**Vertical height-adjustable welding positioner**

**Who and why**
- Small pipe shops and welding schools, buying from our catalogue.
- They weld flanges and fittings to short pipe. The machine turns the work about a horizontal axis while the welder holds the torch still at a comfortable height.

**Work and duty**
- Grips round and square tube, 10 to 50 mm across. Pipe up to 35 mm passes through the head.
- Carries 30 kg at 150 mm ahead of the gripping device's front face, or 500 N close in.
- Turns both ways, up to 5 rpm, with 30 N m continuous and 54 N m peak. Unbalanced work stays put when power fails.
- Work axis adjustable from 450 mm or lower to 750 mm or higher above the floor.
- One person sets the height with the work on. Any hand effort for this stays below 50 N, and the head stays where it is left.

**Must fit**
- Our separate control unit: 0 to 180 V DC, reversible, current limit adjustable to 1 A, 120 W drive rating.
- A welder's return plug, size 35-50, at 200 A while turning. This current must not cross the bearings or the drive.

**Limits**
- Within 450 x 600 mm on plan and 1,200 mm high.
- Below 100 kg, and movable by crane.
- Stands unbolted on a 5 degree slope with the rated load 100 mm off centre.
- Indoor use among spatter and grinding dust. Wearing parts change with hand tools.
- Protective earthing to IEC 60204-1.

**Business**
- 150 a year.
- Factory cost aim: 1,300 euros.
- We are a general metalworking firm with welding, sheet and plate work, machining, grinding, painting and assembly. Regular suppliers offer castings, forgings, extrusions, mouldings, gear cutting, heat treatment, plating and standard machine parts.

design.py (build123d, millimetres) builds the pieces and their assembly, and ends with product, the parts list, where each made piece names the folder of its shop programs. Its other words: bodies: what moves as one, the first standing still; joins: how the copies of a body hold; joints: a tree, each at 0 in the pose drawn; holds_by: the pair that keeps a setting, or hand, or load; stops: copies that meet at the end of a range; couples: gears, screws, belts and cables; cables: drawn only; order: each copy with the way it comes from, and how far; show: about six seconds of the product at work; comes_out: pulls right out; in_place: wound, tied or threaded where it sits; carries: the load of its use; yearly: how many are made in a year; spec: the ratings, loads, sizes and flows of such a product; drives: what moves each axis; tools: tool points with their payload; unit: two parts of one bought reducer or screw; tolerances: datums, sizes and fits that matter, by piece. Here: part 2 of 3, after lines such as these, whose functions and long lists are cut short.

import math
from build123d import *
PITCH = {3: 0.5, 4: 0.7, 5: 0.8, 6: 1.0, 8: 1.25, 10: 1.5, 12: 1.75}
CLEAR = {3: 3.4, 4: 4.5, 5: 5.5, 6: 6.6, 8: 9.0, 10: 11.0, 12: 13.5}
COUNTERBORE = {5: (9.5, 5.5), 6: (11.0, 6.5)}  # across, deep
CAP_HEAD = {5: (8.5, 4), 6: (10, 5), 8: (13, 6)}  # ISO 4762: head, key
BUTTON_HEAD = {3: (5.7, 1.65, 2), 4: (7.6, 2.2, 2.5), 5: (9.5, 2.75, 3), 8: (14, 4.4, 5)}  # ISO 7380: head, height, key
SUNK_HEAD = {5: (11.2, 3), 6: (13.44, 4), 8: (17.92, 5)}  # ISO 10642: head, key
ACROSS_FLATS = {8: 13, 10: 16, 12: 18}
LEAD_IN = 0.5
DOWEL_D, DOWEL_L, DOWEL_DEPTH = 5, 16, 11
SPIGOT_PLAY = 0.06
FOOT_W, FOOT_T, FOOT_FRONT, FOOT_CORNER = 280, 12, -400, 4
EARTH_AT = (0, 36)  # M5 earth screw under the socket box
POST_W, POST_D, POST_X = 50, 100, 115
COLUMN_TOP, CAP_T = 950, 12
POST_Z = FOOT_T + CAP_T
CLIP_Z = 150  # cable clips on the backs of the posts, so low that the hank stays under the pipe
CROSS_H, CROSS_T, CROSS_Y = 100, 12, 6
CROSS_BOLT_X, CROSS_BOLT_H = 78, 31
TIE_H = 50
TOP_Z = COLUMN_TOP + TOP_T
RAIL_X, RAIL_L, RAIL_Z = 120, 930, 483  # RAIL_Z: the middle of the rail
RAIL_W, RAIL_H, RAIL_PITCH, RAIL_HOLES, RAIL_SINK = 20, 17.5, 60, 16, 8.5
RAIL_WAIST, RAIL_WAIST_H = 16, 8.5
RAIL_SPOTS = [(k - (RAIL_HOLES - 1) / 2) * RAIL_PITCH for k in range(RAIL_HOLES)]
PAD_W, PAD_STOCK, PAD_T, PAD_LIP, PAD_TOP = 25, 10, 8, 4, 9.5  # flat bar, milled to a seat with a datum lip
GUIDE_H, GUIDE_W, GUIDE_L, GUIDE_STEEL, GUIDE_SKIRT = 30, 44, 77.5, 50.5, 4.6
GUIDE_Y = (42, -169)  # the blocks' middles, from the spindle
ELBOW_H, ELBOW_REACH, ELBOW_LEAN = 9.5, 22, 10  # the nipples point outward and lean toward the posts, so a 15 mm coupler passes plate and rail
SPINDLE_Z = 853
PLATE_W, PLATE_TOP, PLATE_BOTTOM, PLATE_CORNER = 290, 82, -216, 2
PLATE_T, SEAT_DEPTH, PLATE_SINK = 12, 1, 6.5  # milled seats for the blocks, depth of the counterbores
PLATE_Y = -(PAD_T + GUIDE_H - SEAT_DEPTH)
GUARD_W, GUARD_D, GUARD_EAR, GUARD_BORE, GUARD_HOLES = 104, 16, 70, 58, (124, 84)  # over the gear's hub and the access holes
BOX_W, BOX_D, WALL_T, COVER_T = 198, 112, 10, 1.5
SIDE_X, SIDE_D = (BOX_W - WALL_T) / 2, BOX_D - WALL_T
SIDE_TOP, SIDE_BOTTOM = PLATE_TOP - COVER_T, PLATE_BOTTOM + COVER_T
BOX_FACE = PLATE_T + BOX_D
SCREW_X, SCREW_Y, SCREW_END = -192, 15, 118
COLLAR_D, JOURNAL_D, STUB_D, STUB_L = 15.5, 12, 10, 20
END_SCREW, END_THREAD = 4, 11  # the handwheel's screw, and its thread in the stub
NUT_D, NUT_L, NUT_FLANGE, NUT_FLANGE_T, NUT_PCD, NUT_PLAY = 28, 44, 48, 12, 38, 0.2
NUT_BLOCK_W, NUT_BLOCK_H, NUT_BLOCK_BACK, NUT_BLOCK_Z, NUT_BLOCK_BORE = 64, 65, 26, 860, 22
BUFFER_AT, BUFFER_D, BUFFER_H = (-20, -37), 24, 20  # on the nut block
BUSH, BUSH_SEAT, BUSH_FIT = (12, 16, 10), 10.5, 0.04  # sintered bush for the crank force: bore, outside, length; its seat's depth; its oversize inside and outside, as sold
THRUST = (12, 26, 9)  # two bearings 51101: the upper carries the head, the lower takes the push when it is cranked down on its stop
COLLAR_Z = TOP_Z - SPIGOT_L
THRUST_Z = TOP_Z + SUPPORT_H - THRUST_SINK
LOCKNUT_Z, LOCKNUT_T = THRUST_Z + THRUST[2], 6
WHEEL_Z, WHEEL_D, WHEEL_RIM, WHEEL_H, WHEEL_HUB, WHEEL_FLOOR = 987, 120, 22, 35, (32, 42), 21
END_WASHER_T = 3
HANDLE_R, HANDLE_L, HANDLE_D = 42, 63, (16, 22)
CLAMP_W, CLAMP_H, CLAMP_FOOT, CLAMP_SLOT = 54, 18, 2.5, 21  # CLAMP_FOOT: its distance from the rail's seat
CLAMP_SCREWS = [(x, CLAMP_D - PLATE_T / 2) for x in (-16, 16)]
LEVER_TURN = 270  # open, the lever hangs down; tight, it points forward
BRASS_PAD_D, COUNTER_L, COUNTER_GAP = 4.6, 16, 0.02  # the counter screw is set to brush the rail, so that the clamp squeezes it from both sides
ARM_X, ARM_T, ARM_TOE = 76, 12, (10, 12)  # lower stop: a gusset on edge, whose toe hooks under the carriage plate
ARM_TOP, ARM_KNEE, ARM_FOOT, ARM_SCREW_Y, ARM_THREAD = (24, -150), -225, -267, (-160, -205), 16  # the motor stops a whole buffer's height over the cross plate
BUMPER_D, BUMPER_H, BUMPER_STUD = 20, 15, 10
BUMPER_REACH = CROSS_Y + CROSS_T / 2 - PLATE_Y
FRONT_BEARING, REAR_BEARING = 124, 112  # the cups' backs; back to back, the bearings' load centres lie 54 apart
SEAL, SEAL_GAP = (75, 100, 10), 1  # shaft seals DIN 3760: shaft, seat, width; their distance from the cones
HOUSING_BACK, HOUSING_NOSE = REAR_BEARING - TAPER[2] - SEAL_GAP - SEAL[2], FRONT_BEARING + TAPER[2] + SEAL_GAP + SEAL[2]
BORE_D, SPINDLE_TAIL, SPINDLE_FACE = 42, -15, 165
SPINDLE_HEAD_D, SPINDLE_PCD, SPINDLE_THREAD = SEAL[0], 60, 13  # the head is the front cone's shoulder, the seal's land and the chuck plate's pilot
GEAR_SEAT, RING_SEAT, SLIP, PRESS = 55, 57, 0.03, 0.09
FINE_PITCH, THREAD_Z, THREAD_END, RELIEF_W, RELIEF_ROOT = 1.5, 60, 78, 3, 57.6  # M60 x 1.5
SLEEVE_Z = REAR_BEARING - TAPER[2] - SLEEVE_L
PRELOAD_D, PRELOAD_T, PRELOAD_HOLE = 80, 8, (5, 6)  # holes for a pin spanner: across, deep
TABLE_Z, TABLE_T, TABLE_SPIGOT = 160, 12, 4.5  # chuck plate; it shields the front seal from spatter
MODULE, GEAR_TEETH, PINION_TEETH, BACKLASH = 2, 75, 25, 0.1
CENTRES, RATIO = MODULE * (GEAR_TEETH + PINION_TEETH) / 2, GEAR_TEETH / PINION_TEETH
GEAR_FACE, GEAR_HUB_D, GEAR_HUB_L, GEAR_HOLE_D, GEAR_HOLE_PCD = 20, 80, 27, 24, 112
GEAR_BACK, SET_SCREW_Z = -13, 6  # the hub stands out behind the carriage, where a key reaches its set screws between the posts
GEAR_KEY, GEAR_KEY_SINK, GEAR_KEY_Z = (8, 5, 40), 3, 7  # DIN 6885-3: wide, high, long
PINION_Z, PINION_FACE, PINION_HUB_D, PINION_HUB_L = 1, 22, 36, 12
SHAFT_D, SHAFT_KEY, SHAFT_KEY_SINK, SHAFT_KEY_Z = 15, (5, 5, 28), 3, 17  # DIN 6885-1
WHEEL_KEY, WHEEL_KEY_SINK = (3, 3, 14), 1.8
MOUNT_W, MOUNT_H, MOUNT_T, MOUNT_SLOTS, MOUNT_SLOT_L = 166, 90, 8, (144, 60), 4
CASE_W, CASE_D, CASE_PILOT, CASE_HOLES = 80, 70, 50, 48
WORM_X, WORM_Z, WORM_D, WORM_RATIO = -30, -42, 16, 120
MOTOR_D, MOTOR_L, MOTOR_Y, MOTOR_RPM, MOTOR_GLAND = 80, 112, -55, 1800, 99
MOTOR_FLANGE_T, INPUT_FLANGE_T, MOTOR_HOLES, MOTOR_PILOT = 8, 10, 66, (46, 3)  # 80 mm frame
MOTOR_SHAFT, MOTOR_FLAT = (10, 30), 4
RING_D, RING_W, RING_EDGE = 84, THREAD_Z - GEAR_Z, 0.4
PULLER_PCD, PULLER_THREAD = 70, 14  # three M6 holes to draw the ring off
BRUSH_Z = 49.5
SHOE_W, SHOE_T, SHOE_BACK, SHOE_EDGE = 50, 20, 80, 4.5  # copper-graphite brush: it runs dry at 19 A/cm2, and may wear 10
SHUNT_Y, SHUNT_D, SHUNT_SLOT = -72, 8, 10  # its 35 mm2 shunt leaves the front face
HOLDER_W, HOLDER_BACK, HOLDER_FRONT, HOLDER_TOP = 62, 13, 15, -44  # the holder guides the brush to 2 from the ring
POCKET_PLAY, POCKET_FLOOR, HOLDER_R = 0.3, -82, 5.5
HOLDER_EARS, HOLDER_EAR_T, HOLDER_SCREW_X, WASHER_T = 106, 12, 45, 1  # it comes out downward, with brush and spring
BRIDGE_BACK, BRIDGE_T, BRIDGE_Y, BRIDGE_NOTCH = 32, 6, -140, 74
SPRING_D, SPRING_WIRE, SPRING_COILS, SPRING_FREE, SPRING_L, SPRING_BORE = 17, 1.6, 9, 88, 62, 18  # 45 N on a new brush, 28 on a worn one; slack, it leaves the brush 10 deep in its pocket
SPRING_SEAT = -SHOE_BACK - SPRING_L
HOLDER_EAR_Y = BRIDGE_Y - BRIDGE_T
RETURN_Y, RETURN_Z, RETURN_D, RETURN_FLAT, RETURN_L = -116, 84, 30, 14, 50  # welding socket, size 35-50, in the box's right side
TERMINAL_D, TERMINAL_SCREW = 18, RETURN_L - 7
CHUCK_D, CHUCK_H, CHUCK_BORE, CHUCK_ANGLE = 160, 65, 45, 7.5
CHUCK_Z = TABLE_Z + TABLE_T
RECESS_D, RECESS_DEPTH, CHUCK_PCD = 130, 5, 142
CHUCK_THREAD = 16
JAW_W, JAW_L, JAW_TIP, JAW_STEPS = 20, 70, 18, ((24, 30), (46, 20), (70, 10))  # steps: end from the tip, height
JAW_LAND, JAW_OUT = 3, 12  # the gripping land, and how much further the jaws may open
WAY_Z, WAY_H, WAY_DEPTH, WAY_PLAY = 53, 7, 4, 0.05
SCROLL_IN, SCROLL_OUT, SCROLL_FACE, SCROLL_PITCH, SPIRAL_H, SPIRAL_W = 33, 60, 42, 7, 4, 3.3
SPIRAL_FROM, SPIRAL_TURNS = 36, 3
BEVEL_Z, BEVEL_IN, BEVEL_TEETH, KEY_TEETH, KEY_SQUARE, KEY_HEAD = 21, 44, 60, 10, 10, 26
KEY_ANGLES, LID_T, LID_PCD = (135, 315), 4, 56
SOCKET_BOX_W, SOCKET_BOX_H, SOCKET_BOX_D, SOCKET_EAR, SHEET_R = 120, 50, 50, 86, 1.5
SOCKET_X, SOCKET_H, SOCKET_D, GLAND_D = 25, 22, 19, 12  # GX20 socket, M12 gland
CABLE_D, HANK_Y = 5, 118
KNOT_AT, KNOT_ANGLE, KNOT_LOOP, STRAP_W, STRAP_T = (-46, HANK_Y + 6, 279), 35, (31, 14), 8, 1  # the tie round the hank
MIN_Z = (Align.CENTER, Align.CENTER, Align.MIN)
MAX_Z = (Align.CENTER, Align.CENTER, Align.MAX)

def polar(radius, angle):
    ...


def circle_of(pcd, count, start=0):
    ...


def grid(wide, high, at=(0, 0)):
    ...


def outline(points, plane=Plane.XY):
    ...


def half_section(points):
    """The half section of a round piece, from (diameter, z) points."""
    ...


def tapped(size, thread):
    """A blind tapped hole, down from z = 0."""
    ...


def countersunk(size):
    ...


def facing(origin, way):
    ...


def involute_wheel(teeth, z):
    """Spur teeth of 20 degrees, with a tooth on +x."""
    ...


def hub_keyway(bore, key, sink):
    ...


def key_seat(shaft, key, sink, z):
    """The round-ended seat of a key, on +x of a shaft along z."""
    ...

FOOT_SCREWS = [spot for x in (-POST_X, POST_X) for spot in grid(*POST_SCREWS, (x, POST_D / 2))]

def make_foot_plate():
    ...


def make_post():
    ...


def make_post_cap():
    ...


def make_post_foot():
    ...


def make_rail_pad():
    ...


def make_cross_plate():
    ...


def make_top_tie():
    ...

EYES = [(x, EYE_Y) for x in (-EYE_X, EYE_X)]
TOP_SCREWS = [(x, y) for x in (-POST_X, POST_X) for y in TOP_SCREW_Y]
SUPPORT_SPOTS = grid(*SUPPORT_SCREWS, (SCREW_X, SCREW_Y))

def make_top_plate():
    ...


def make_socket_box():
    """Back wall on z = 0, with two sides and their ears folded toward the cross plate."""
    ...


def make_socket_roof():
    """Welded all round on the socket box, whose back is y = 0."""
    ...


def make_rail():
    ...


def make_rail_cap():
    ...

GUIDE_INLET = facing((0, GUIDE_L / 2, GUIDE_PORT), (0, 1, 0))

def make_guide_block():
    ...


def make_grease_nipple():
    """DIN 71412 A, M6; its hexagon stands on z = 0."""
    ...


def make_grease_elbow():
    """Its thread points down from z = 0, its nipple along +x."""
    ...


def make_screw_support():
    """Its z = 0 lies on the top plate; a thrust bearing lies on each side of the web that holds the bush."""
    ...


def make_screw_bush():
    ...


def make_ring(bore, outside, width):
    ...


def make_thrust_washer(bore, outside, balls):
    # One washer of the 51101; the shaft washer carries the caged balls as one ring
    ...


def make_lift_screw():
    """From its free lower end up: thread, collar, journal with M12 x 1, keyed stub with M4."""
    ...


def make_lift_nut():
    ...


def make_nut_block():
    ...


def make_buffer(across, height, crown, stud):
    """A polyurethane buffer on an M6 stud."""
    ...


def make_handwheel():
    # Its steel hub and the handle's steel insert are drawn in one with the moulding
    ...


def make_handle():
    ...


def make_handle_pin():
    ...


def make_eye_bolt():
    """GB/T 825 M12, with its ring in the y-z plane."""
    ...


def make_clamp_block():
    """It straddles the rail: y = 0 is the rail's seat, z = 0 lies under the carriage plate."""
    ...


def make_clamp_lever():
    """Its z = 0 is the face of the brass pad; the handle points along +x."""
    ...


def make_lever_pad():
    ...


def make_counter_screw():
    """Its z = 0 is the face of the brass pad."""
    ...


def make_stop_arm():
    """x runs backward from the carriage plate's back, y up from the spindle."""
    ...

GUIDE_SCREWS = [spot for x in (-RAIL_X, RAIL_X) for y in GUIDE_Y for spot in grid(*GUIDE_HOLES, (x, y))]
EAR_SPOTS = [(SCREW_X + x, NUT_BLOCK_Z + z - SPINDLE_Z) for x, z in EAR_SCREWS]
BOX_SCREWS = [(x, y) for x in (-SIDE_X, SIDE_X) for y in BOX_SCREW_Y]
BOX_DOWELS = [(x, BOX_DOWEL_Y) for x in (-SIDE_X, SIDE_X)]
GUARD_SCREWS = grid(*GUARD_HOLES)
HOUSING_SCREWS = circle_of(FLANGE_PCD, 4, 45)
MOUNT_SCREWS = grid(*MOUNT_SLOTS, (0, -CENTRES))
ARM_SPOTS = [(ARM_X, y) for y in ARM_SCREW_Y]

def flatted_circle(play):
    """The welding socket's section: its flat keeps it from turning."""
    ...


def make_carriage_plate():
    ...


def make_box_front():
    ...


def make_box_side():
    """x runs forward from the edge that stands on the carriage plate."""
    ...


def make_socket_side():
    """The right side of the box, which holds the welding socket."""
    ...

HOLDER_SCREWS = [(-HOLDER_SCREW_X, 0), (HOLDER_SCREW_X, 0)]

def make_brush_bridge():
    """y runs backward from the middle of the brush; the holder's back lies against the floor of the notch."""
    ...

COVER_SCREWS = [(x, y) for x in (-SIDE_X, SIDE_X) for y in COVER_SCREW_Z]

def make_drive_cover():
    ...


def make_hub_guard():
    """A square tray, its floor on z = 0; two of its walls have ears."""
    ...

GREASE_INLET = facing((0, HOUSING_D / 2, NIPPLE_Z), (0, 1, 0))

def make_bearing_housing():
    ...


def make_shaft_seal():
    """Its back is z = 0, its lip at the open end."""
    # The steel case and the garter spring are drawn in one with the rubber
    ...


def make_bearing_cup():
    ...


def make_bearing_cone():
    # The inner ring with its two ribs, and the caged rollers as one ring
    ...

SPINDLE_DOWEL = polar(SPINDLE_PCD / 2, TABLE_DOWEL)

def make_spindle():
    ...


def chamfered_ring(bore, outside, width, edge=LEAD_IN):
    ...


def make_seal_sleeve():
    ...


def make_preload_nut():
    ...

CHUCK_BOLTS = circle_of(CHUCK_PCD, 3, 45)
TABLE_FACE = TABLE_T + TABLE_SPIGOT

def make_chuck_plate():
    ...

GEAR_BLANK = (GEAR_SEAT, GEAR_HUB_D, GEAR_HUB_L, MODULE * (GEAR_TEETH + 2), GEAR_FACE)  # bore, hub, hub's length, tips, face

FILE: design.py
PINION_BLANK = (SHAFT_D, PINION_HUB_D, PINION_HUB_L, MODULE * (PINION_TEETH + 2), PINION_FACE)
SET_SCREW_ANGLES = (0, 90)
GEAR_HOLES = circle_of(GEAR_HOLE_PCD, 8, 45 - CHUCK_ANGLE)  # every second one lies over a screw of the housing


def chamfered_bore(bore, length):
    return [(bore + 2 * LEAD_IN, 0), (bore, LEAD_IN), (bore, length - LEAD_IN), (bore + 2 * LEAD_IN, length)]


def hub_steps(across, length):
    """A lead-in at the hub's end, and a bevel at its root."""
    return [(across - 2 * LEAD_IN, 0), (across, LEAD_IN), (across, length - 1.5), (across + 3, length)]


def toothed_wheel(blank, teeth, key, sink):
    bore, hub_d, hub_l, _, face = blank
    with BuildPart() as wheel:
        revolve(half_section([(0, 0), *hub_steps(hub_d, hub_l), (0, hub_l)]), Axis.Z)
        extrude(involute_wheel(teeth, hub_l), face, dir=(0, 0, 1))
        revolve(half_section([(0, 0), *chamfered_bore(bore, hub_l + face), (0, hub_l + face)]), Axis.Z, mode=Mode.SUBTRACT)
        extrude(hub_keyway(bore, key, sink), hub_l + face, dir=(0, 0, 1), mode=Mode.SUBTRACT)
        with Locations(*[facing((*polar(hub_d / 2, a), SET_SCREW_Z), (*polar(1, a), 0)) for a in SET_SCREW_ANGLES]):
            Hole(6 / 2, hub_d / 2)
    return wheel.part


def make_gear():
    with BuildPart() as gear:
        add(toothed_wheel(GEAR_BLANK, GEAR_TEETH, GEAR_KEY, GEAR_KEY_SINK))
        with Locations(*GEAR_HOLES):
            Hole(GEAR_HOLE_D / 2)
    return gear.part


def make_pinion():
    return toothed_wheel(PINION_BLANK, PINION_TEETH, SHAFT_KEY, SHAFT_KEY_SINK)


def make_key(shaft, key, sink, z):
    return key_seat(shaft, key, sink, z)


def make_motor_plate():
    with BuildPart() as plate:
        with BuildSketch():
            RectangleRounded(MOUNT_W, MOUNT_H, 6)
            with Locations(*grid(*MOUNT_SLOTS)):  # slots set the backlash
                SlotCenterToCenter(MOUNT_SLOT_L, CLEAR[6], rotation=90, mode=Mode.SUBTRACT)
        extrude(amount=MOUNT_T)
        Hole(CASE_PILOT / 2)
        with Locations(*[(x, y, MOUNT_T) for x, y in grid(CASE_HOLES, CASE_HOLES)]):
            countersunk(6)
    return plate.part


WORM_AXIS = facing((WORM_X, MOTOR_Y, WORM_Z), (0, 1, 0))
WORM_WHEEL_D, WORM_L = -2 * WORM_X - WORM_D - 0.4, 90


def make_gearbox():
    """The case, behind its mounting face z = 0; the worm runs along y."""
    with BuildPart() as case:
        with BuildSketch():
            RectangleRounded(CASE_W, CASE_W, 14)
        extrude(amount=-CASE_D)
        with Locations(*[(0, y, -CASE_D) for y in (-24, -12, 0, 12, 24)]):  # cooling ribs
            Box(CASE_W - 24, 3, 4, align=MAX_Z)
        Cylinder((CASE_PILOT - SPIGOT_PLAY) / 2, 4, align=MIN_Z)
        chamfer(case.edges().sort_by(Axis.Z)[-1], LEAD_IN)
        with Locations(WORM_AXIS):
            Cylinder(26, WORM_L + 8, align=MIN_Z)
        with BuildSketch(Plane.XZ.offset(-MOTOR_Y)):
            with Locations((WORM_X, WORM_Z)):
                RectangleRounded(MOTOR_D, MOTOR_D, 10)
        extrude(amount=-INPUT_FLANGE_T)
        revolve(half_section([(0, 4), (20.06, 4), (20.06, WORM_Z + 11.1), (WORM_WHEEL_D + 4, WORM_Z + 11.1), (WORM_WHEEL_D + 4, WORM_Z - 11.1), (20.06, WORM_Z - 11.1),
                              (20.06, 5 - CASE_D), (0, 5 - CASE_D)]), Axis.Z, mode=Mode.SUBTRACT)
        with Locations(WORM_AXIS):
            Cylinder(WORM_D / 2 + 0.03, WORM_L + 0.1, align=MIN_Z, mode=Mode.SUBTRACT)
            Cylinder(MOTOR_PILOT[0] / 2, MOTOR_PILOT[1] + 0.5, align=MIN_Z, mode=Mode.SUBTRACT)
            with Locations(*grid(MOTOR_HOLES, MOTOR_HOLES)):
                Cylinder(5 / 2, INPUT_FLANGE_T, align=MIN_Z, mode=Mode.SUBTRACT)
        with Locations(*grid(CASE_HOLES, CASE_HOLES)):
            add(tapped(6, 14), mode=Mode.SUBTRACT)
    return case.part


def make_gearbox_shaft():
    # The output shaft with its worm wheel, without teeth or first stage
    shoulder = MOUNT_T + PINION_Z
    end = shoulder + PINION_HUB_L + PINION_FACE
    with BuildPart() as shaft:
        revolve(half_section([(0, 6 - CASE_D), (20, 6 - CASE_D), (20, WORM_Z - 11), (WORM_WHEEL_D, WORM_Z - 11), (WORM_WHEEL_D, WORM_Z + 11), (20, WORM_Z + 11),
                              (20, shoulder),
                              (SHAFT_D - SLIP, shoulder), (SHAFT_D - SLIP, end - LEAD_IN), (SHAFT_D - 1, end), (0, end)]), Axis.Z)
        add(key_seat(SHAFT_D, SHAFT_KEY, SHAFT_KEY_SINK, MOUNT_T + SHAFT_KEY_Z), mode=Mode.SUBTRACT)
    return shaft.part


def flatted_shaft(play=0.0):
    """The motor's shaft end, from its flange."""
    across, length = MOTOR_SHAFT
    with BuildPart() as shaft:
        Cylinder((across - play) / 2, length - 10 * play, align=MIN_Z)
        with Locations((MOTOR_FLAT - play / 2, 0, 12 - 10 * play)):
            Box(across, across, length, align=(Align.MIN, Align.CENTER, Align.MIN), mode=Mode.SUBTRACT)
    return shaft.part


def make_worm():
    # The gearbox's hollow input shaft, without its thread
    with BuildPart() as worm:
        with Locations((0, 0, WORM_L)):
            Cylinder(WORM_D / 2, WORM_L - MOTOR_PILOT[1] - 1, align=MAX_Z)
        add(flatted_shaft(), mode=Mode.SUBTRACT)
    return worm.part


def make_motor():
    """Flange, magnet shell and end bell, down from z = 0; the gland points to +y."""
    pilot, spigot, journal = MOTOR_PILOT[0] - SPIGOT_PLAY, MOTOR_PILOT[1], MOTOR_SHAFT[0] + 0.03
    with BuildPart() as motor:
        with BuildSketch():
            RectangleRounded(MOTOR_D, MOTOR_D, 6)
        extrude(amount=-MOTOR_FLANGE_T)
        with Locations(*grid(MOTOR_HOLES, MOTOR_HOLES)):
            Hole(CLEAR[5] / 2)
        revolve(half_section([(0, spigot), (pilot - 1, spigot), (pilot, spigot - LEAD_IN), (pilot, 0), (MOTOR_D - 3, 0), (MOTOR_D - 3, -86), (MOTOR_D, -86),
                              (MOTOR_D, 3 - MOTOR_L),
                              (MOTOR_D - 6, -MOTOR_L), (0, -MOTOR_L)]), Axis.Z)
        revolve(half_section([(0, spigot), (journal, spigot), (journal, -8), (52, -8), (52, -100), (journal, -100), (journal, -108.1), (0, -108.1)]), Axis.Z,
                mode=Mode.SUBTRACT)
        with Locations(*[facing((x, y, -MOTOR_GLAND), (x, y, 0)) for x, y in circle_of(MOTOR_D - 4, 2, 25)]):  # brush caps, in reach past the posts
            Cylinder(8, 6, align=MIN_Z)
        with Locations(facing((0, MOTOR_D / 2 + 3, -MOTOR_GLAND), (0, 1, 0))):
            Cylinder(10, 8, align=MAX_Z)
            Hole(GLAND_D / 2, 13)
    return motor.part


def make_armature():
    """Commutator and winding on the shaft."""
    shaft = MOTOR_SHAFT[0] - SLIP
    with BuildPart() as armature:
        revolve(half_section([(0, -108), (shaft, -108), (shaft, -98), (24, -98), (24, -84), (44, -80), (44, -72), (51, -72), (51, -22), (44, -22), (44, -14),
                              (16, -11), (16, -8.1),
                              (shaft, -8.1), (shaft, 0), (0, 0)]), Axis.Z)
        add(flatted_shaft(SLIP))
    return armature.part


# ================================================================ welding return
PULLER_HOLES = circle_of(PULLER_PCD, 3)


def make_return_ring():
    with BuildPart() as ring:
        revolve(chamfered_ring(RING_SEAT, RING_D, RING_W, RING_EDGE), Axis.Z)
        with Locations(*[facing((x, y, 0), (0, 0, -1)) for x, y in PULLER_HOLES]):
            add(tapped(6, PULLER_THREAD), mode=Mode.SUBTRACT)
    return ring.part


def make_return_shoe():
    """The brush, bedded to the ring, whose centre is the origin; its shunt is tamped into the hole."""
    with BuildPart() as shoe:
        with BuildSketch(Plane.XZ.offset(SHOE_BACK)) as section:
            Rectangle(SHOE_W, SHOE_T)
            chamfer(section.vertices(), SHOE_EDGE)
        extrude(amount=-SHOE_BACK)
        Cylinder(RING_D / 2, SHOE_T, mode=Mode.SUBTRACT)
        with Locations((0, SHUNT_Y, SHOE_T / 2)):
            Hole(SHUNT_D / 2 + 0.1, SHOE_T / 2)
    return shoe.part


def holder_outline():
    half, ears, bottom = HOLDER_W / 2, HOLDER_EARS / 2, HOLDER_EAR_Y - HOLDER_EAR_T
    right = [(ears, bottom), (ears, HOLDER_EAR_Y), (half, HOLDER_EAR_Y), (half, HOLDER_TOP)]
    with BuildSketch() as tee:
        Polygon(*right, *[(-x, y) for x, y in reversed(right)], align=None)
        fillet(tee.vertices().group_by(Axis.Y)[1].sort_by(Axis.X)[1:3], HOLDER_R)
    return tee.sketch


def brush_pocket():
    with BuildSketch() as pocket:
        RectangleRounded(SHOE_W + POCKET_PLAY, SHOE_T + POCKET_PLAY, HOLDER_R)
    return pocket.sketch


def make_brush_holder():
    """About the ring's centre, like the brush: a pocket for the brush, a slot for its shunt, and a bore that guides the spring."""
    with BuildPart() as holder:
        extrude(Plane.XY.offset(-HOLDER_BACK) * holder_outline(), HOLDER_BACK + HOLDER_FRONT, dir=(0, 0, 1))
        with BuildSketch(Plane.XZ.offset(-HOLDER_TOP)):
            add(brush_pocket())
            Rectangle(SHUNT_SLOT, HOLDER_FRONT, align=(Align.CENTER, Align.MIN))
        extrude(amount=HOLDER_TOP - POCKET_FLOOR, mode=Mode.SUBTRACT)
        with Locations(facing((0, HOLDER_TOP, 0), (0, 1, 0))):
            Hole(SPRING_BORE / 2, HOLDER_TOP - SPRING_SEAT)
        with Locations(*[facing((x, HOLDER_EAR_Y, z), (0, 1, 0)) for x, z in HOLDER_SCREWS]):
            Hole(CLEAR[5] / 2, HOLDER_EAR_T)
    return holder.part


def make_brush_spring():
    return make_ring(SPRING_D - 2 * SPRING_WIRE, SPRING_D, SPRING_L)


def make_cable_lug(size, eye, thick, barrel, reach, wire):
    """A ring lug on z = 0; its barrel points along +x."""
    with BuildPart() as lug:
        Cylinder(eye / 2, thick, align=MIN_Z)
        Box(eye / 2 + 5, barrel * 0.8, thick, align=(Align.MIN, Align.CENTER, Align.MIN))
        with Locations(facing((reach, 0, barrel / 2), (1, 0, 0))):
            Cylinder(barrel / 2, reach - eye / 2 - 3, align=MAX_Z)
            Hole(wire / 2 + 0.1, barrel)
        Hole(size / 2 + 0.25)
    return lug.part


TERMINAL = facing((0, -SHUNT_D / 2, TERMINAL_SCREW), (0, -1, 0))


def make_welding_socket():
    """Its flange bears on z = 0; a set screw clamps the shunt in the far end."""
    with BuildPart() as socket:
        revolve(half_section([(0, -9), (33, -9), (36, -6), (36, 0), (TERMINAL_D, 0), (TERMINAL_D, RETURN_L), (0, RETURN_L)]), Axis.Z)
        extrude(flatted_circle(0), WALL_T + 10, dir=(0, 0, 1))
        with Locations(facing((0, 0, -9), (0, 0, -1))):
            Hole(13 / 2, 30)
            with Locations((0, 6.5)):  # bayonet groove
                Box(4.5, 5, 12, align=MAX_Z, mode=Mode.SUBTRACT)
        with Locations((0, 0, RETURN_L)):
            Hole(SHUNT_D / 2 + 0.1, 14)
        with Locations(TERMINAL * Pos(0, 0, -SHUNT_D / 2)):
            Cylinder(6 / 2, TERMINAL_D, align=MIN_Z, mode=Mode.SUBTRACT)
    return socket.part


# ================================================================ chuck; z = 0 is its back, the jaws lie on x and y
JAW_FOOT = SCROLL_FACE + SPIRAL_H + 0.1
BEVEL_SLOPE = KEY_TEETH / BEVEL_TEETH
BEVEL_MODULE = 2 * SCROLL_OUT / BEVEL_TEETH
SCROLL_BACK = BEVEL_Z + SCROLL_OUT * BEVEL_SLOPE + 1.25 * BEVEL_MODULE
KEY_FRAMES = [Rot(0, 0, a) * Pos(0, 0, BEVEL_Z) * Rot(0, 90, 0) for a in KEY_ANGLES]
KEY_PINS = [Rot(0, 0, a) * Pos(CHUCK_PCD / 2, KEY_HEAD / 2, 0) for a in KEY_ANGLES]
LID_Z = RECESS_DEPTH + LID_T
OILER_AT = polar(65, 37)


def make_chuck_body():
    with BuildPart() as body:
        revolve(half_section([(RECESS_D, 0), (CHUCK_D - 2, 0), (CHUCK_D, 1), (CHUCK_D, CHUCK_H - 1.5), (CHUCK_D - 3, CHUCK_H), (CHUCK_BORE + 2, CHUCK_H),
                              (CHUCK_BORE, CHUCK_H - 1), (CHUCK_BORE, LID_Z),
                              (2 * SCROLL_IN, LID_Z), (2 * SCROLL_IN, JAW_FOOT), (2 * SCROLL_OUT + 1, JAW_FOOT), (2 * SCROLL_OUT + 1, RECESS_DEPTH),
                              (RECESS_D, RECESS_DEPTH)]), Axis.Z)
        wide, narrow = JAW_W / 2 + WAY_PLAY, JAW_W / 2 - WAY_DEPTH + WAY_PLAY
        way = [(wide, SCROLL_FACE), (wide, WAY_Z + WAY_PLAY), (narrow, WAY_Z + WAY_PLAY), (narrow, WAY_Z + WAY_H - WAY_PLAY), (wide, WAY_Z + WAY_H - WAY_PLAY),
               (wide, CHUCK_H)]
        for plane in (Plane.XZ, Plane.YZ):
            extrude(outline(way + [(-x, z) for x, z in reversed(way)], plane), CHUCK_D, both=True, mode=Mode.SUBTRACT)
        with Locations(*KEY_FRAMES):
            with Locations((0, 0, CHUCK_D / 2)):
                CounterBoreHole(5.05, KEY_HEAD / 2 + 0.05, CHUCK_D / 2 - BEVEL_IN, CHUCK_D / 2 - 25)
        with Locations(*[pin * Rot(180, 0, 0) for pin in KEY_PINS]):
            Hole(3, BEVEL_Z + 9)
        with Locations(Rot(180, 0, 0)):
            with Locations(*[(x, -y) for x, y in CHUCK_BOLTS]):
                add(tapped(8, CHUCK_THREAD), mode=Mode.SUBTRACT)
            with Locations(*[(x, y, -LID_Z) for x, y in circle_of(LID_PCD, 4)]):
                add(tapped(5, 10), mode=Mode.SUBTRACT)
        with Locations((*OILER_AT, CHUCK_H)):  # ball oiler
            Hole(2, 1)
    return body.part


def make_scroll():
    """The spiral in front, straight bevel teeth behind."""
    radius = lambda a: SPIRAL_FROM + SCROLL_PITCH * a / 360
    with BuildPart() as scroll:
        back = lambda r: BEVEL_Z + r * (BEVEL_SLOPE - BEVEL_MODULE / SCROLL_OUT)
        revolve(half_section([(2 * SCROLL_IN + 0.1, SCROLL_BACK), (2 * BEVEL_IN, SCROLL_BACK), (2 * BEVEL_IN, back(BEVEL_IN)),
                              (2 * SCROLL_OUT, back(SCROLL_OUT)), (2 * SCROLL_OUT, SCROLL_FACE), (2 * SCROLL_IN + 0.1, SCROLL_FACE)]), Axis.Z)
        with BuildSketch(Plane.XY.offset(SCROLL_FACE)):
            with BuildLine():
                for side in (-SPIRAL_W / 2, SPIRAL_W / 2):
                    for a in range(0, 360 * SPIRAL_TURNS, 45):
                        ThreePointArc(*[polar(radius(a + k) + side, a + k) for k in (0, 22.5, 45)])
                for a in (0, 360 * SPIRAL_TURNS):
                    Line(polar(radius(a) - SPIRAL_W / 2, a), polar(radius(a) + SPIRAL_W / 2, a))
            make_face()
        extrude(amount=SPIRAL_H, dir=(0, 0, 1))
        with BuildPart(mode=Mode.PRIVATE) as gap:
            for r in (BEVEL_IN - 1, SCROLL_OUT + 1):
                m = BEVEL_MODULE * r / SCROLL_OUT
                edge = [(m * (math.pi / 4 + 0.05 - h * math.tan(math.radians(20))), BEVEL_Z + r * BEVEL_SLOPE + h * m) for h in (-1.3, 1.2)]
                with BuildSketch(Plane.YZ.offset(r)):
                    Polygon(*edge, *[(-y, z) for y, z in reversed(edge)], align=None)
            loft()
        with PolarLocations(0, BEVEL_TEETH, KEY_ANGLES[0]):
            add(gap.part, mode=Mode.SUBTRACT)
    return scroll.part


def make_chuck_pinion():
    """Along z from the chuck's axis: nose, bevel teeth, head with the pin's groove and the key square."""
    head, rim, pin = SCROLL_OUT + 0.6, CHUCK_D / 2 - 2, CHUCK_PCD / 2
    flank = [(3.7, 7.0), (4.6, 8.4), (5.0, 8.0), (5.5, 5.6), (5.95, 2.6)]  # radius in modules, half angle
    with BuildPart() as pinion:
        for z in (BEVEL_IN, head):
            m = BEVEL_MODULE * z / SCROLL_OUT
            with BuildSketch(Plane.XY.offset(z)):
                tooth = [(r, -a) for r, a in flank] + flank[::-1]
                Polygon(*[polar(r * m, a + 360 * k / KEY_TEETH) for k in range(KEY_TEETH) for r, a in tooth], align=None)
        loft(ruled=True)
        revolve(half_section([(0, 25.1), (10, 25.1), (10, head), (KEY_HEAD, head), (KEY_HEAD, pin - 3.1), (KEY_HEAD - 6.2, pin - 3.1),
                              (KEY_HEAD - 6.2, pin + 3.1), (KEY_HEAD, pin + 3.1),
                              (KEY_HEAD, rim), (0, rim)]), Axis.Z)
        with Locations((0, 0, rim)):
            Box(KEY_SQUARE, KEY_SQUARE, 13, align=MAX_Z, mode=Mode.SUBTRACT)
    return pinion.part


def make_pinion_pin():
    with BuildPart() as pin:
        with Locations((0, 0, 1)):
            Cylinder(3, BEVEL_Z + 8, align=MIN_Z)
            Box(1, 6, 2, align=MIN_Z, mode=Mode.SUBTRACT)
    return pin.part


def make_chuck_cover():
    """It closes the back, and its collar keeps the scroll in its place."""
    with BuildPart() as cover:
        revolve(half_section([(CHUCK_BORE, RECESS_DEPTH), (2 * SCROLL_OUT + 0.9, RECESS_DEPTH), (2 * SCROLL_OUT + 0.9, LID_Z - 1),
                              (2 * SCROLL_IN + 10, LID_Z - 1), (2 * SCROLL_IN + 10, SCROLL_BACK - 0.05),
                              (2 * SCROLL_IN + 0.2, SCROLL_BACK - 0.05), (2 * SCROLL_IN + 0.2, LID_Z), (CHUCK_BORE, LID_Z)]), Axis.Z)
        with Locations(*[Rot(0, 0, a) * Pos(SCROLL_IN + 2, 0, BEVEL_Z - 6) for a in KEY_ANGLES]):
            Box(12, 12, SCROLL_BACK, align=MIN_Z, mode=Mode.SUBTRACT)
        with Locations(*[facing((x, y, RECESS_DEPTH), (0, 0, -1)) for x, y in circle_of(LID_PCD, 4)]):
            CounterSinkHole(CLEAR[5] / 2, 5.2, LID_T, 90)
    return cover.part


def make_cover_screw():
    with BuildPart() as screw:
        revolve(half_section([(0, 0), (10.4, 0), (5, -2.7), (5, -12), (0, -12)]), Axis.Z)
        add(hex_socket(3, 0, 2), mode=Mode.SUBTRACT)
    return screw.part


def make_jaw(number):
    """Along +x. The teeth of each next jaw stand a quarter of the scroll's pitch further out."""
    half, tooth = JAW_W / 2, SCROLL_PITCH - SPIRAL_W - 0.4
    first = SPIRAL_FROM + SCROLL_PITCH * (0.5 + (number - 1) / 4)
    teeth = [r for r in (first + SCROLL_PITCH * k for k in range(-3, 8)) if JAW_TIP + 12 < r < JAW_TIP + JAW_L - 2]
    with BuildPart() as jaw:
        with BuildSketch(Plane.XY.offset(JAW_FOOT)):  # bevelled to a narrow gripping land
            Polygon((JAW_TIP, -JAW_LAND / 2), (JAW_TIP + half - 1, -half), (JAW_TIP + JAW_L, -half), (JAW_TIP + JAW_L, half), (JAW_TIP + half - 1, half),
                    (JAW_TIP, JAW_LAND / 2), align=None)
        extrude(amount=CHUCK_H + JAW_STEPS[0][1] - JAW_FOOT)
        for (end, _), (_, height) in zip(JAW_STEPS, JAW_STEPS[1:]):  # rounded steps, each with a relief at its foot
            with BuildSketch(Plane.XY.offset(CHUCK_H + height)) as step:
                with Locations((JAW_TIP + end - 3, 0)):
                    Rectangle(JAW_L, 2 * JAW_W, align=(Align.MIN, Align.CENTER))
                Circle(JAW_TIP + end, mode=Mode.SUBTRACT)
            extrude(amount=JAW_L, mode=Mode.SUBTRACT)
            with Locations((JAW_TIP + end + 0.5, 0, CHUCK_H + height)):
                Box(4, JAW_W, 2.4, mode=Mode.SUBTRACT)
        with Locations(*[(JAW_TIP, 0, z) for z in range(CHUCK_H + 3, CHUCK_H + JAW_STEPS[0][1], 6)]):  # serrations
            Box(1.6, JAW_W, 1.5, mode=Mode.SUBTRACT)
        with Locations(*[(JAW_TIP + JAW_L / 2, y, WAY_Z) for y in (-half, half)]):
            Box(JAW_L, 2 * WAY_DEPTH, WAY_H, align=MIN_Z, mode=Mode.SUBTRACT)
        with BuildSketch(Plane.XY.offset(JAW_FOOT)):  # thinner at the sides, to suit the spiral at every radius
            for r in teeth:
                with BuildLine():
                    inner = ThreePointArc((r - tooth / 2 - 1.0, -half), (r - tooth / 2, 0), (r - tooth / 2 - 0.6, half))
                    outer = ThreePointArc((r + tooth / 2 - 1.6, -half), (r + tooth / 2, 0), (r + tooth / 2 - 1.1, half))
                    Line(inner @ 0, outer @ 0)
                    Line(inner @ 1, outer @ 1)
                make_face()
        extrude(amount=SPIRAL_H - 0.3, dir=(0, 0, -1))
    return jaw.part


# ================================================================ standard parts
def hex_socket(key, top, depth):
    with BuildPart() as socket:
        with BuildSketch(Plane.XY.offset(top)):
            RegularPolygon(key / 2, 6, major_radius=False)
        extrude(amount=-depth)
    return socket.part


def shank(size, length):
    return [(0, -length), (size - 1.2, -length), (size, 0.6 - length)]


def make_cap_screw(size, length):
    head, key = CAP_HEAD[size]
    with BuildPart() as screw:
        revolve(half_section([*shank(size, length), (size, 0), (head, 0), (head, 0.9 * size), (0.9 * head, size), (0, size)]), Axis.Z)
        add(hex_socket(key, size, 0.55 * size), mode=Mode.SUBTRACT)
    return screw.part


def make_button_screw(size, length):
    head, height, key = BUTTON_HEAD[size]
    with BuildPart() as screw:
        revolve(half_section([*shank(size, length), (size, 0), (0, 0)]), Axis.Z)
        with BuildSketch(Plane.XZ):
            with BuildLine():
                Polyline((0.3 * head, height), (0, height), (0, 0), (head / 2, 0), (head / 2, 0.15 * height))
                RadiusArc((head / 2, 0.15 * height), (0.3 * head, height), -head / 2)
            make_face()
        revolve(axis=Axis.Z)
        add(hex_socket(key, height, 0.6 * height), mode=Mode.SUBTRACT)
    return screw.part


def make_sunk_screw(size, length):
    head, key = SUNK_HEAD[size]
    with BuildPart() as screw:
        revolve(half_section([*shank(size, length), (size, (size - head) / 2), (head, 0), (0, 0)]), Axis.Z)
        add(hex_socket(key, 0, 0.44 * size), mode=Mode.SUBTRACT)
    return screw.part


def make_set_screw(size, length):
    with BuildPart() as screw:
        revolve(half_section([*shank(size, length), (size, 0), (0, 0)]), Axis.Z)
        add(hex_socket(size / 2, 0, size / 2), mode=Mode.SUBTRACT)
    return screw.part


def hexagon(flats, height):
    with BuildPart() as head:
        with BuildSketch():
            RegularPolygon(flats / 2, 6, major_radius=False)
        extrude(amount=height)
        edge = 0.06 * flats
        revolve(half_section([(0, 0), (flats, 0), (1.2 * flats, edge), (1.2 * flats, height - edge), (flats, height), (0, height)]), Axis.Z, mode=Mode.INTERSECT)
    return head.part


def make_hex_bolt(size, length, head):
    with BuildPart() as bolt:
        add(hexagon(ACROSS_FLATS[size], head))
        revolve(half_section([*shank(size, length), (size, 0), (0, 0)]), Axis.Z)
    return bolt.part


def make_nut(size, height, flats=None):
    with BuildPart() as nut:
        add(hexagon(flats or ACROSS_FLATS[size], height))
        Hole(size / 2)
    return nut.part


def make_dowel():
    with BuildPart() as dowel:
        Cylinder(DOWEL_D / 2, DOWEL_L, align=MIN_Z)
        chamfer(dowel.edges().filter_by(GeomType.CIRCLE), LEAD_IN)
    return dowel.part


def make_gland():
    with BuildPart() as gland:
        add(hexagon(15, 3.5))
        revolve(half_section([(0, -8), (GLAND_D, -8), (GLAND_D, 5.5), (16.8, 5.5), (16.8, 16), (15.9, 18), (GLAND_D, 22), (0, 22)]), Axis.Z)
        Hole(CABLE_D / 2 + 0.1)
    return gland.part


def make_motor_socket():
    """GX20 panel socket with a key and three pins; its flange bears on z = 0."""
    with BuildPart() as socket:
        revolve(half_section([(0, -10), (SOCKET_D, -10), (SOCKET_D, 0), (23, 0), (23, 2), (20, 2), (20, 9), (16, 9), (16, 0), (0, 0)]), Axis.Z)
        with Locations((0, 8, 0)):
            Box(2, 2, 8, align=MIN_Z)
        with Locations(*[(x, y, -14) for x, y in circle_of(8, 3, 30)]):
            Cylinder(1.25, 21, align=MIN_Z)
    return socket.part


def make_cable_clip():
    """A P-clip on z = 0; the cable runs along y."""
    with BuildPart() as clip:
        with Locations((-6, 0)):
            Box(17, 10, 2, align=(Align.MIN, Align.CENTER, Align.MIN))
        with Locations(facing((11, 0, 4), (0, 1, 0))):
            Cylinder(4, 10)
            Hole(CABLE_D / 2 + 0.1)
        Hole(CLEAR[3] / 2)
    return clip.part


def make_cable_tie():
    """The cables run along z."""
    with BuildPart() as tie:
        with BuildSketch():
            SlotOverall(*[size + 2 * STRAP_T for size in KNOT_LOOP])
            with Locations((0, KNOT_LOOP[1] / 2)):  # head
                Rectangle(STRAP_W, 5, align=(Align.CENTER, Align.MIN))
            SlotOverall(*KNOT_LOOP, mode=Mode.SUBTRACT)
        extrude(amount=STRAP_W / 2, both=True)
    return tie.part


# ================================================================ places
FRONT, BACK, UNDER = Rot(90, 0, 0), Rot(-90, 0, 0), Rot(180, 0, 0)
HEAD = Pos(0, PLATE_Y, SPINDLE_Z) * FRONT
SPIN = HEAD * Rot(0, 0, CHUCK_ANGLE)
CHUCK = SPIN * Pos(0, 0, CHUCK_Z)
GEAR = SPIN * Pos(0, 0, GEAR_BACK)
MESH = Rot(0, 0, 90 - RATIO * (CHUCK_ANGLE + 90) - 180 / PINION_TEETH)
CASE = HEAD * Pos(0, -CENTRES, -MOUNT_T)
PINION = HEAD * Pos(0, -CENTRES, PINION_Z) * MESH
MOTOR = CASE * Pos(WORM_X, MOTOR_Y, WORM_Z) * BACK
HOLDER = HEAD * Pos(0, 0, BRUSH_Z)
BRUSH = HOLDER * BACK  # z up, toward the ring
HOLDER_EARS_UNDER = [BRUSH * Pos(x, y, HOLDER_EAR_Y - HOLDER_EAR_T) * UNDER for x, y in HOLDER_SCREWS]
SIDES = [HEAD * Pos(x + WALL_T / 2, 0, PLATE_T) * Rot(0, -90, 0) for x in (-SIDE_X, SIDE_X)]
RETURN = SIDES[1] * Pos(RETURN_Z - PLATE_T, RETURN_Y)
GUIDES = [HEAD * Pos(x, y, SEAT_DEPTH - GUIDE_H) * Rot(0, 0, turn) for x in (-RAIL_X, RAIL_X) for y, turn in zip(GUIDE_Y, (180, 0))]
ELBOWS = [place * Plane(GUIDE_INLET.position, x_dir=(side, 0, -math.tan(math.radians(ELBOW_LEAN))), z_dir=(0, 1, 0)).location for place, side in zip(GUIDES, (1, -1, -1, 1))]
SCREW = Pos(SCREW_X, SCREW_Y)
WHEEL = SCREW * Pos(0, 0, WHEEL_Z)
NUT_BLOCK = SCREW * Pos(0, 0, NUT_BLOCK_Z)
RAILS = [Pos(x, -PAD_T, RAIL_Z) * FRONT * Rot(0, 0, turn) for x, turn in ((-RAIL_X, 0), (RAIL_X, 180))]
CAPS = [Pos(x, POST_D / 2, COLUMN_TOP - CAP_T) * Rot(0, 0, turn) for x, turn in ((-POST_X, 180), (POST_X, 0))]
CLAMP = Pos(-RAIL_X, -PAD_T, SPINDLE_Z + PLATE_BOTTOM) * UNDER
LEVER = CLAMP * Pos(-RAIL_WAIST / 2 - PITCH[6] * LEVER_TURN / 360, RAIL_WAIST_H, CLAMP_H / 2) * Rot(0, -90, 0)
COUNTER = CLAMP * Pos(RAIL_WAIST / 2 + COUNTER_GAP, RAIL_WAIST_H, CLAMP_H / 2) * Rot(0, 90, 0)
ARM = HEAD * Pos(ARM_X - ARM_T / 2, 0) * Rot(0, 90, 0)
COVERS = [HEAD * Pos(0, SIDE_TOP, PLATE_T) * BACK * Rot(0, 0, 180), HEAD * Pos(0, SIDE_BOTTOM, PLATE_T) * FRONT]
SOCKET_BOX = Pos(0, CROSS_Y + CROSS_T + SOCKET_BOX_D, FOOT_T) * FRONT

BOX_EARS = [Pos(x, CROSS_Y + CROSS_T + COVER_T, FOOT_T + CROSS_BOLT_H) * BACK for x in (-CROSS_BOLT_X, CROSS_BOLT_X)]
MOTOR_SOCKET = SOCKET_BOX * Pos(-SOCKET_X, SOCKET_H) * UNDER
BASE_GLAND = SOCKET_BOX * Pos(SOCKET_X, SOCKET_H) * UNDER
MOTOR_LEAD = MOTOR * Pos(0, MOTOR_D / 2 + 3, -MOTOR_GLAND) * BACK
EARTH = Pos(*EARTH_AT, FOOT_T) * Rot(0, 0, 180)
KNOT = Pos(*KNOT_AT) * Rot(0, 90 - KNOT_ANGLE, 0) * Rot(0, 0, 90)
CLIPS = [Pos(x, POST_D, CLIP_Z) * BACK * Rot(0, 0, turn) for x, turn in ((-POST_X, 0), (POST_X, 180))]


def on_key(frame, blank, key, sink, length, play):
    """Set screws in a hub: the first bears on the key, the second on the shaft."""
    tips = (blank[0] / 2 - sink + key[1], (blank[0] - play) / 2)
    return [frame * Rot(0, 0, a) * Pos(tip + length, 0, SET_SCREW_Z) * Rot(0, 90, 0) for a, tip in zip(SET_SCREW_ANGLES, tips)]


GEAR_SCREWS, PINION_SCREWS = on_key(GEAR, GEAR_BLANK, GEAR_KEY, GEAR_KEY_SINK, 8, SPIGOT_PLAY), on_key(PINION, PINION_BLANK, SHAFT_KEY, SHAFT_KEY_SINK, 8, SLIP)


def inner_row(y):
    return abs(y - sum(GUIDE_Y) / 2) < (GUIDE_Y[0] - GUIDE_Y[1]) / 2


if __name__ == "__main__":
    post, post_cap, rail_pad, rail, rail_cap, guide_block = make_post(), make_post_cap(), make_rail_pad(), make_rail(), make_rail_cap(), make_guide_block()
    post_foot, grease_elbow, shaft_seal = make_post_foot(), make_grease_elbow(), make_shaft_seal()
    thrust_seat, thrust_runner = make_thrust_washer(THRUST[0] + 1, THRUST[1], False), make_thrust_washer(THRUST[0], THRUST[1] - 0.4, True)
    drive_cover, cup, cone, preload_nut = make_drive_cover(), make_bearing_cup(), make_bearing_cone(), make_preload_nut()
    eye_bolt, dowel, gland, cable_clip = make_eye_bolt(), make_dowel(), make_gland(), make_cable_clip()
    chuck_pinion, pinion_pin, cover_screw = make_chuck_pinion(), make_pinion_pin(), make_cover_screw()
    m5x10, m5x16, m5x20, m5x25 = (make_cap_screw(5, length) for length in (10, 16, 20, 25))
    m6x16, m6x20, m6x25, m8x20 = make_cap_screw(6, 16), make_cap_screw(6, 20), make_cap_screw(6, 25), make_cap_screw(8, 20)
    button_m3, button_m4, button_m8 = make_button_screw(3, 6), make_button_screw(4, 8), make_button_screw(8, 25)
    sunk_m6, sunk_m8, set_m6, chuck_bolt = make_sunk_screw(6, 20), make_sunk_screw(8, 20), make_set_screw(6, 8), make_hex_bolt(8, 25, 5.3)
    foot_screw, washer_m5 = make_sunk_screw(8, 25), make_ring(5.3, 10, WASHER_T)
    nut_m8, nut_m12, thin_m12, washer_m6, toothed_m8 = make_nut(8, 6.8), make_nut(12, 10.8), make_nut(12, LOCKNUT_T), make_ring(6.4, 12, 1.6), make_ring(8.4, 15, 0.8)
    sunk_m5, sunk_m6_head = PLATE_T - PLATE_SINK, PLATE_T - COUNTERBORE[6][1]
    cups = [HEAD * Pos(0, 0, FRONT_BEARING), HEAD * Pos(0, 0, REAR_BEARING) * UNDER]
    thrusts = [SCREW * Pos(0, 0, THRUST_Z), SCREW * Pos(0, 0, COLLAR_Z + THRUST[2]) * UNDER]

    assembly = Compound(children=[
        Pos(0, 0, 0) * make_foot_plate(),  # Foot plate-1
        *[Pos(x, POST_D / 2, FOOT_T) * post_foot for x in (-POST_X, POST_X)],  # Post foot
        *[Pos(x, y, 0) * UNDER * foot_screw for x, y in FOOT_SCREWS],  # Foot screw
        *[Pos(x, POST_D / 2, POST_Z) * post for x in (-POST_X, POST_X)],  # Post
        *[place * post_cap for place in CAPS],  # Post cap
        *[place * Pos(0, 0, -PAD_T) * rail_pad for place in RAILS],  # Rail pad
        Pos(0, CROSS_Y + CROSS_T, FOOT_T) * FRONT * make_cross_plate(),  # Cross plate-1
        Pos(0, CROSS_Y + CROSS_T, COLUMN_TOP - TIE_H / 2) * FRONT * make_top_tie(),  # Top tie-1
        *[place * rail for place in RAILS],  # Rail
        *[place * Pos(0, y, RAIL_H - RAIL_SINK) * m5x16 for place in RAILS for y in RAIL_SPOTS],  # Rail screw
        *[place * Pos(0, y, RAIL_H) * rail_cap for place in RAILS for y in RAIL_SPOTS],  # Rail cap
        Pos(0, 0, COLUMN_TOP) * make_top_plate(),  # Top plate-1
        *[Pos(x, y, TOP_Z) * sunk_m8 for x, y in TOP_SCREWS],  # Top screw
        *[Pos(x, y, TOP_Z) * Rot(0, 0, 90) * eye_bolt for x, y in EYES],  # Lifting eye
        *[Pos(x, y, COLUMN_TOP) * UNDER * nut_m12 for x, y in EYES],  # Eye nut
        SCREW * Pos(0, 0, TOP_Z) * make_screw_support(),  # Screw support-1
        *[Pos(x, y, COLUMN_TOP) * UNDER * sunk_m6 for x, y in SUPPORT_SPOTS],  # Support screw
        SCREW * Pos(0, 0, COLLAR_Z + THRUST[2] + BUSH_SEAT - BUSH[2]) * make_screw_bush(),  # Screw bush-1
        *[place * thrust_seat for place in thrusts],  # Thrust bearing seat
        *[place * Pos(0, 0, 2 * THRUST[2] / 3) * thrust_runner for place in thrusts],  # Thrust bearing runner
        SCREW * Pos(0, 0, SCREW_END) * make_lift_screw(),  # Lift screw-1
        *[SCREW * Pos(0, 0, LOCKNUT_Z + k * LOCKNUT_T) * thin_m12 for k in (0, 1)],  # Lock nut
        WHEEL * make_key(STUB_D, WHEEL_KEY, WHEEL_KEY_SINK, STUB_L / 2),  # Handwheel key-1
        WHEEL * make_handwheel(),  # Handwheel-1
        WHEEL * Pos(HANDLE_R, 0, WHEEL_H) * make_handle_pin(),  # Handle pin-1
        WHEEL * Pos(HANDLE_R, 0, WHEEL_H) * make_handle(),  # Handle-1
        WHEEL * Pos(0, 0, WHEEL_FLOOR) * make_ring(END_SCREW + 0.3, 16, END_WASHER_T),  # Handwheel washer-1
        WHEEL * Pos(0, 0, WHEEL_FLOOR + END_WASHER_T) * make_button_screw(END_SCREW, 12),  # Handwheel screw-1
        NUT_BLOCK * make_nut_block(),  # Nut block-1
        NUT_BLOCK * Pos(0, 0, -NUT_FLANGE_T) * make_lift_nut(),  # Lift nut-1
        *[NUT_BLOCK * Pos(x, y, -NUT_FLANGE_T) * UNDER * m5x25 for x, y in circle_of(NUT_PCD, 6)],  # Nut screw
        NUT_BLOCK * Pos(*BUFFER_AT, NUT_BLOCK_H) * make_buffer(BUFFER_D, BUFFER_H, 10, 12),  # Upper buffer-1
        *[HEAD * Pos(x, y, sunk_m6_head) * m6x20 for x, y in EAR_SPOTS],  # Ear screw
        *[place * guide_block for place in GUIDES],  # Guide block
        *[place * grease_elbow for place in ELBOWS],  # Grease elbow
        HEAD * make_carriage_plate(),  # Carriage plate-1
        *[HEAD * Pos(x, y, sunk_m5) * m5x10 for x, y in GUIDE_SCREWS if inner_row(y)],  # Bright block screw
        *[HEAD * Pos(x, y, sunk_m5) * m5x10 for x, y in GUIDE_SCREWS if not inner_row(y)],  # Block screw
        CLAMP * make_clamp_block(),  # Clamp block-1
        *[CLAMP * Pos(x, y, CLAMP_H - COUNTERBORE[5][1]) * m5x20 for x, y in CLAMP_SCREWS],  # Clamp block screw
        LEVER * make_clamp_lever(),  # Clamp lever-1
        LEVER * make_lever_pad(),  # Lever pad-1
        COUNTER * make_counter_screw(),  # Counter screw-1
        ARM * make_stop_arm(),  # Stop arm-1
        *[HEAD * Pos(x, y, PLATE_T) * m6x25 for x, y in ARM_SPOTS],  # Stop arm screw
        ARM * Pos(BUMPER_REACH, ARM_FOOT, ARM_T / 2) * FRONT * make_buffer(BUMPER_D, BUMPER_H, 1, BUMPER_STUD),  # Lower buffer-1
        HEAD * Pos(0, 0, BOX_FACE - WALL_T) * make_box_front(),  # Box front-1
        SIDES[0] * make_box_side(),  # Box side-1
        SIDES[1] * make_socket_side(),  # Socket side-1
        BRUSH * Pos(0, 0, BRIDGE_Y - BRIDGE_T) * make_brush_bridge(),  # Brush bridge-1
        *[HEAD * Pos(x, y, PLATE_T - 7) * dowel for x, y in BOX_DOWELS],  # Box dowel
        *[HEAD * Pos(x, y, PLATE_SINK) * UNDER * m5x16 for x, y in BOX_SCREWS],  # Box screw
        *[place * drive_cover for place in COVERS],  # Drive cover
        *[place * Pos(x, y, COVER_T) * button_m4 for place in COVERS for x, y in COVER_SCREWS],  # Cover screw
        HEAD * Pos(0, 0, -GUARD_D) * make_hub_guard(),  # Hub guard-1
        *[HEAD * UNDER * Pos(x, y, COVER_T) * button_m4 for x, y in GUARD_SCREWS],  # Guard screw
        HEAD * make_bearing_housing(),  # Bearing housing-1
        *[HEAD * Pos(x, y, BOX_FACE - WALL_T) * UNDER * m8x20 for x, y in HOUSING_SCREWS],  # Housing screw
        HEAD * GREASE_INLET * make_grease_nipple(),  # Grease nipple-1
        *[HEAD * Pos(0, 0, z) * shaft_seal for z in (HOUSING_NOSE - SEAL[2], HOUSING_BACK)],  # Shaft seal
        *[place * cup for place in cups],  # Bearing cup
        *[place * cone for place in cups],  # Bearing cone
        SPIN * make_spindle(),  # Spindle-1
        SPIN * Pos(0, 0, SLEEVE_Z) * make_seal_sleeve(),  # Seal sleeve-1
        *[SPIN * Pos(0, 0, SLEEVE_Z - k * PRELOAD_T) * Rot(0, 0, 45 * k) * preload_nut for k in (1, 2)],  # Preload nut
        SPIN * Pos(0, 0, THREAD_Z - RING_W) * make_return_ring(),  # Return ring-1
        SPIN * make_key(GEAR_SEAT, GEAR_KEY, GEAR_KEY_SINK, GEAR_KEY_Z),  # Gear key-1
        GEAR * make_gear(),  # Gear-1
        *[place * set_m6 for place in GEAR_SCREWS],  # Gear set screw
        SPIN * Pos(0, 0, TABLE_Z) * make_chuck_plate(),  # Chuck plate-1
        SPIN * Pos(*SPINDLE_DOWEL, SPINDLE_FACE - 9) * dowel,  # Spindle dowel-1
        *[SPIN * Pos(x, y, TABLE_Z + TABLE_FACE - COUNTERBORE[6][1]) * m6x16 for x, y in circle_of(SPINDLE_PCD, 6)],  # Chuck plate screw
        *[SPIN * Pos(x, y, TABLE_Z) * UNDER * chuck_bolt for x, y in CHUCK_BOLTS],  # Chuck bolt
        CHUCK * make_chuck_body(),  # Chuck body-1
        CHUCK * make_scroll(),  # Scroll-1
        *[CHUCK * place * chuck_pinion for place in KEY_FRAMES],  # Chuck pinion
        *[CHUCK * place * pinion_pin for place in KEY_PINS],  # Pinion pin
        CHUCK * make_chuck_cover(),  # Chuck cover-1
        *[CHUCK * Pos(x, y, RECESS_DEPTH) * UNDER * cover_screw for x, y in circle_of(LID_PCD, 4)],  # Chuck cover screw
        CHUCK * make_jaw(1),  # First jaw-1
        CHUCK * Rot(0, 0, 90) * make_jaw(2),  # Second jaw-1
        CHUCK * Rot(0, 0, 180) * make_jaw(3),  # Third jaw-1
        CHUCK * Rot(0, 0, 270) * make_jaw(4),  # Fourth jaw-1
        CASE * make_motor_plate(),  # Motor plate-1
        *[HEAD * Pos(x, y, -MOUNT_T) * UNDER * washer_m6 for x, y in MOUNT_SCREWS],  # Motor plate washer
        *[HEAD * Pos(x, y, -MOUNT_T - 1.6) * UNDER * m6x20 for x, y in MOUNT_SCREWS],  # Motor plate screw
        *[CASE * Pos(x, y, MOUNT_T) * sunk_m6 for x, y in grid(CASE_HOLES, CASE_HOLES)],  # Gearbox screw
        CASE * make_gearbox(),  # Gearbox-1
        CASE * MESH * make_gearbox_shaft(),  # Gearbox shaft-1
        MOTOR * make_worm(),  # Worm-1
        MOTOR * make_motor(),  # Motor-1
        MOTOR * make_armature(),  # Armature-1
        *[MOTOR * Pos(x, y, -MOTOR_FLANGE_T) * UNDER * m5x16 for x, y in grid(MOTOR_HOLES, MOTOR_HOLES)],  # Motor screw
        PINION * make_key(SHAFT_D, SHAFT_KEY, SHAFT_KEY_SINK, SHAFT_KEY_Z - PINION_Z),  # Pinion key-1
        PINION * make_pinion(),  # Pinion-1
        *[place * set_m6 for place in PINION_SCREWS],  # Pinion set screw
        HOLDER * make_return_shoe(),  # Return shoe-1
        HOLDER * make_brush_holder(),  # Brush holder-1
        BRUSH * Pos(0, 0, SPRING_SEAT) * make_brush_spring(),  # Brush spring-1
        *[place * washer_m5 for place in HOLDER_EARS_UNDER],  # Holder washer
        *[place * Pos(0, 0, WASHER_T) * m5x20 for place in HOLDER_EARS_UNDER],  # Holder screw
        RETURN * make_welding_socket(),  # Welding socket-1
        RETURN * Pos(0, 0, WALL_T) * make_nut(RETURN_D, 7, 36),  # Welding socket nut-1
        RETURN * TERMINAL * Pos(0, 0, 8) * set_m6,  # Terminal screw-1
        SOCKET_BOX * make_socket_box(),  # Socket box-1
        SOCKET_BOX * Pos(0, SOCKET_BOX_H) * FRONT * make_socket_roof(),  # Socket roof-1
        *[Pos(x, CROSS_Y, FOOT_T + CROSS_BOLT_H) * FRONT * button_m8 for x in (-CROSS_BOLT_X, CROSS_BOLT_X)],  # Cross plate bolt
        *[place * toothed_m8 for place in BOX_EARS],  # Bonding washer
        *[place * Pos(0, 0, 0.8) * nut_m8 for place in BOX_EARS],  # Cross plate nut
        MOTOR_SOCKET * make_motor_socket(),  # Motor socket-1
        MOTOR_SOCKET * Pos(0, 0, -COVER_T) * UNDER * make_nut(SOCKET_D, 3, 23),  # Motor socket nut-1
        *[place * gland for place in (MOTOR_LEAD, BASE_GLAND)],  # Gland
        BASE_GLAND * Pos(0, 0, -COVER_T) * UNDER * make_nut(GLAND_D, 4, 17),  # Gland nut-1
        EARTH * make_cable_lug(5, 10, 1, 4, 16, 2),  # Earth lug-1
        *[place * cable_clip for place in CLIPS],  # Cable clip
        EARTH * Pos(0, 0, 1) * make_ring(5.3, 10, 0.6),  # Earth washer-1
        EARTH * Pos(0, 0, 1.6) * make_button_screw(5, 10),  # Earth screw-1
        *[place * Pos(0, 0, 2) * button_m3 for place in CLIPS],  # Clip screw
        KNOT * make_cable_tie(),  # Cable tie-1
    ])


# ================================================================ the product
BLACK, STEEL, BLACKENED = "black paint", "steel", "blackened steel"
S235, C45 = "mild steel S235", "steel C45"
CHUCK_UNIT = "four-jaw self-centring scroll chuck K12-160"
DC_MOTOR = "permanent-magnet DC motor 180 V 120 W 1800 rpm, 80 mm flange"
GEARBOX = "self-locking two-stage worm gearbox 120:1, 80 mm input flange"
LEAD_SCREW = "rolled lead screw Tr18x4 right hand, one end machined, with bronze flange nut"
HANDWHEEL = "phenolic handwheel 120 x 10, keyed, with revolving handle"
CLAMP_LEVER = "adjustable clamping lever M6 x 20 with brass thrust pad"
JAWS = ("First jaw", "Second jaw", "Third jaw", "Fourth jaw")
X, Y, Z = [1, 0, 0], [0, 1, 0], [0, 0, 1]
LEFT, AHEAD, DOWN = [-1, 0, 0], [0, -1, 0], [0, 0, -1]


def at(frame, x=0, y=0, z=0):
    return [round(v, 3) for v in (frame * Pos(x, y, z)).position]


def way(frame, x=0, y=0, z=1):
    return [round(v, 5) for v in (frame * Pos(x, y, z)).position - frame.position]


def copies(name, count, first=1):
    return [f"{name}-{k}" for k in range(first, first + count)]


def made(name, material, finish, **more):
    return {name: {"folder": name.lower().replace(" ", "_"), "material": material, "finish": finish, **more}}


def bought(name, unit, finish=None, material=None, grams=None, **more):
    given = {"finish": finish, "material": material, "grams": grams}
    return {name: {"bought": unit, **{k: v for k, v in given.items() if v}, **more}}


def thread(size, frame, start, end, male=False, pitch=None):
    return {"male": male, "d": size, "pitch": pitch or PITCH[size], "from": at(frame, z=start), "to": at(frame, z=end)}


def put(names, source, travel=40):
    return {"put": [names] if isinstance(names, str) else names, "from": source, "travel": travel}


def hank(x, z, heading, depth=0):
    """A point of the tied hank that hangs behind the posts."""
    dx, dz = polar(1, heading)
    return ["frame", [x, HANK_Y + depth, z], [round(dx, 3), 0, round(dz, 3)]]


O = Pos(0, 0, 0)
pieces = {
    **made("Foot plate", S235, BLACK),
    **made("Post", S235, BLACK),
    **made("Post cap", S235, BLACK),
    **made("Post foot", S235, BLACK),
    **made("Rail pad", S235, BLACK),
    **made("Cross plate", S235, BLACK),
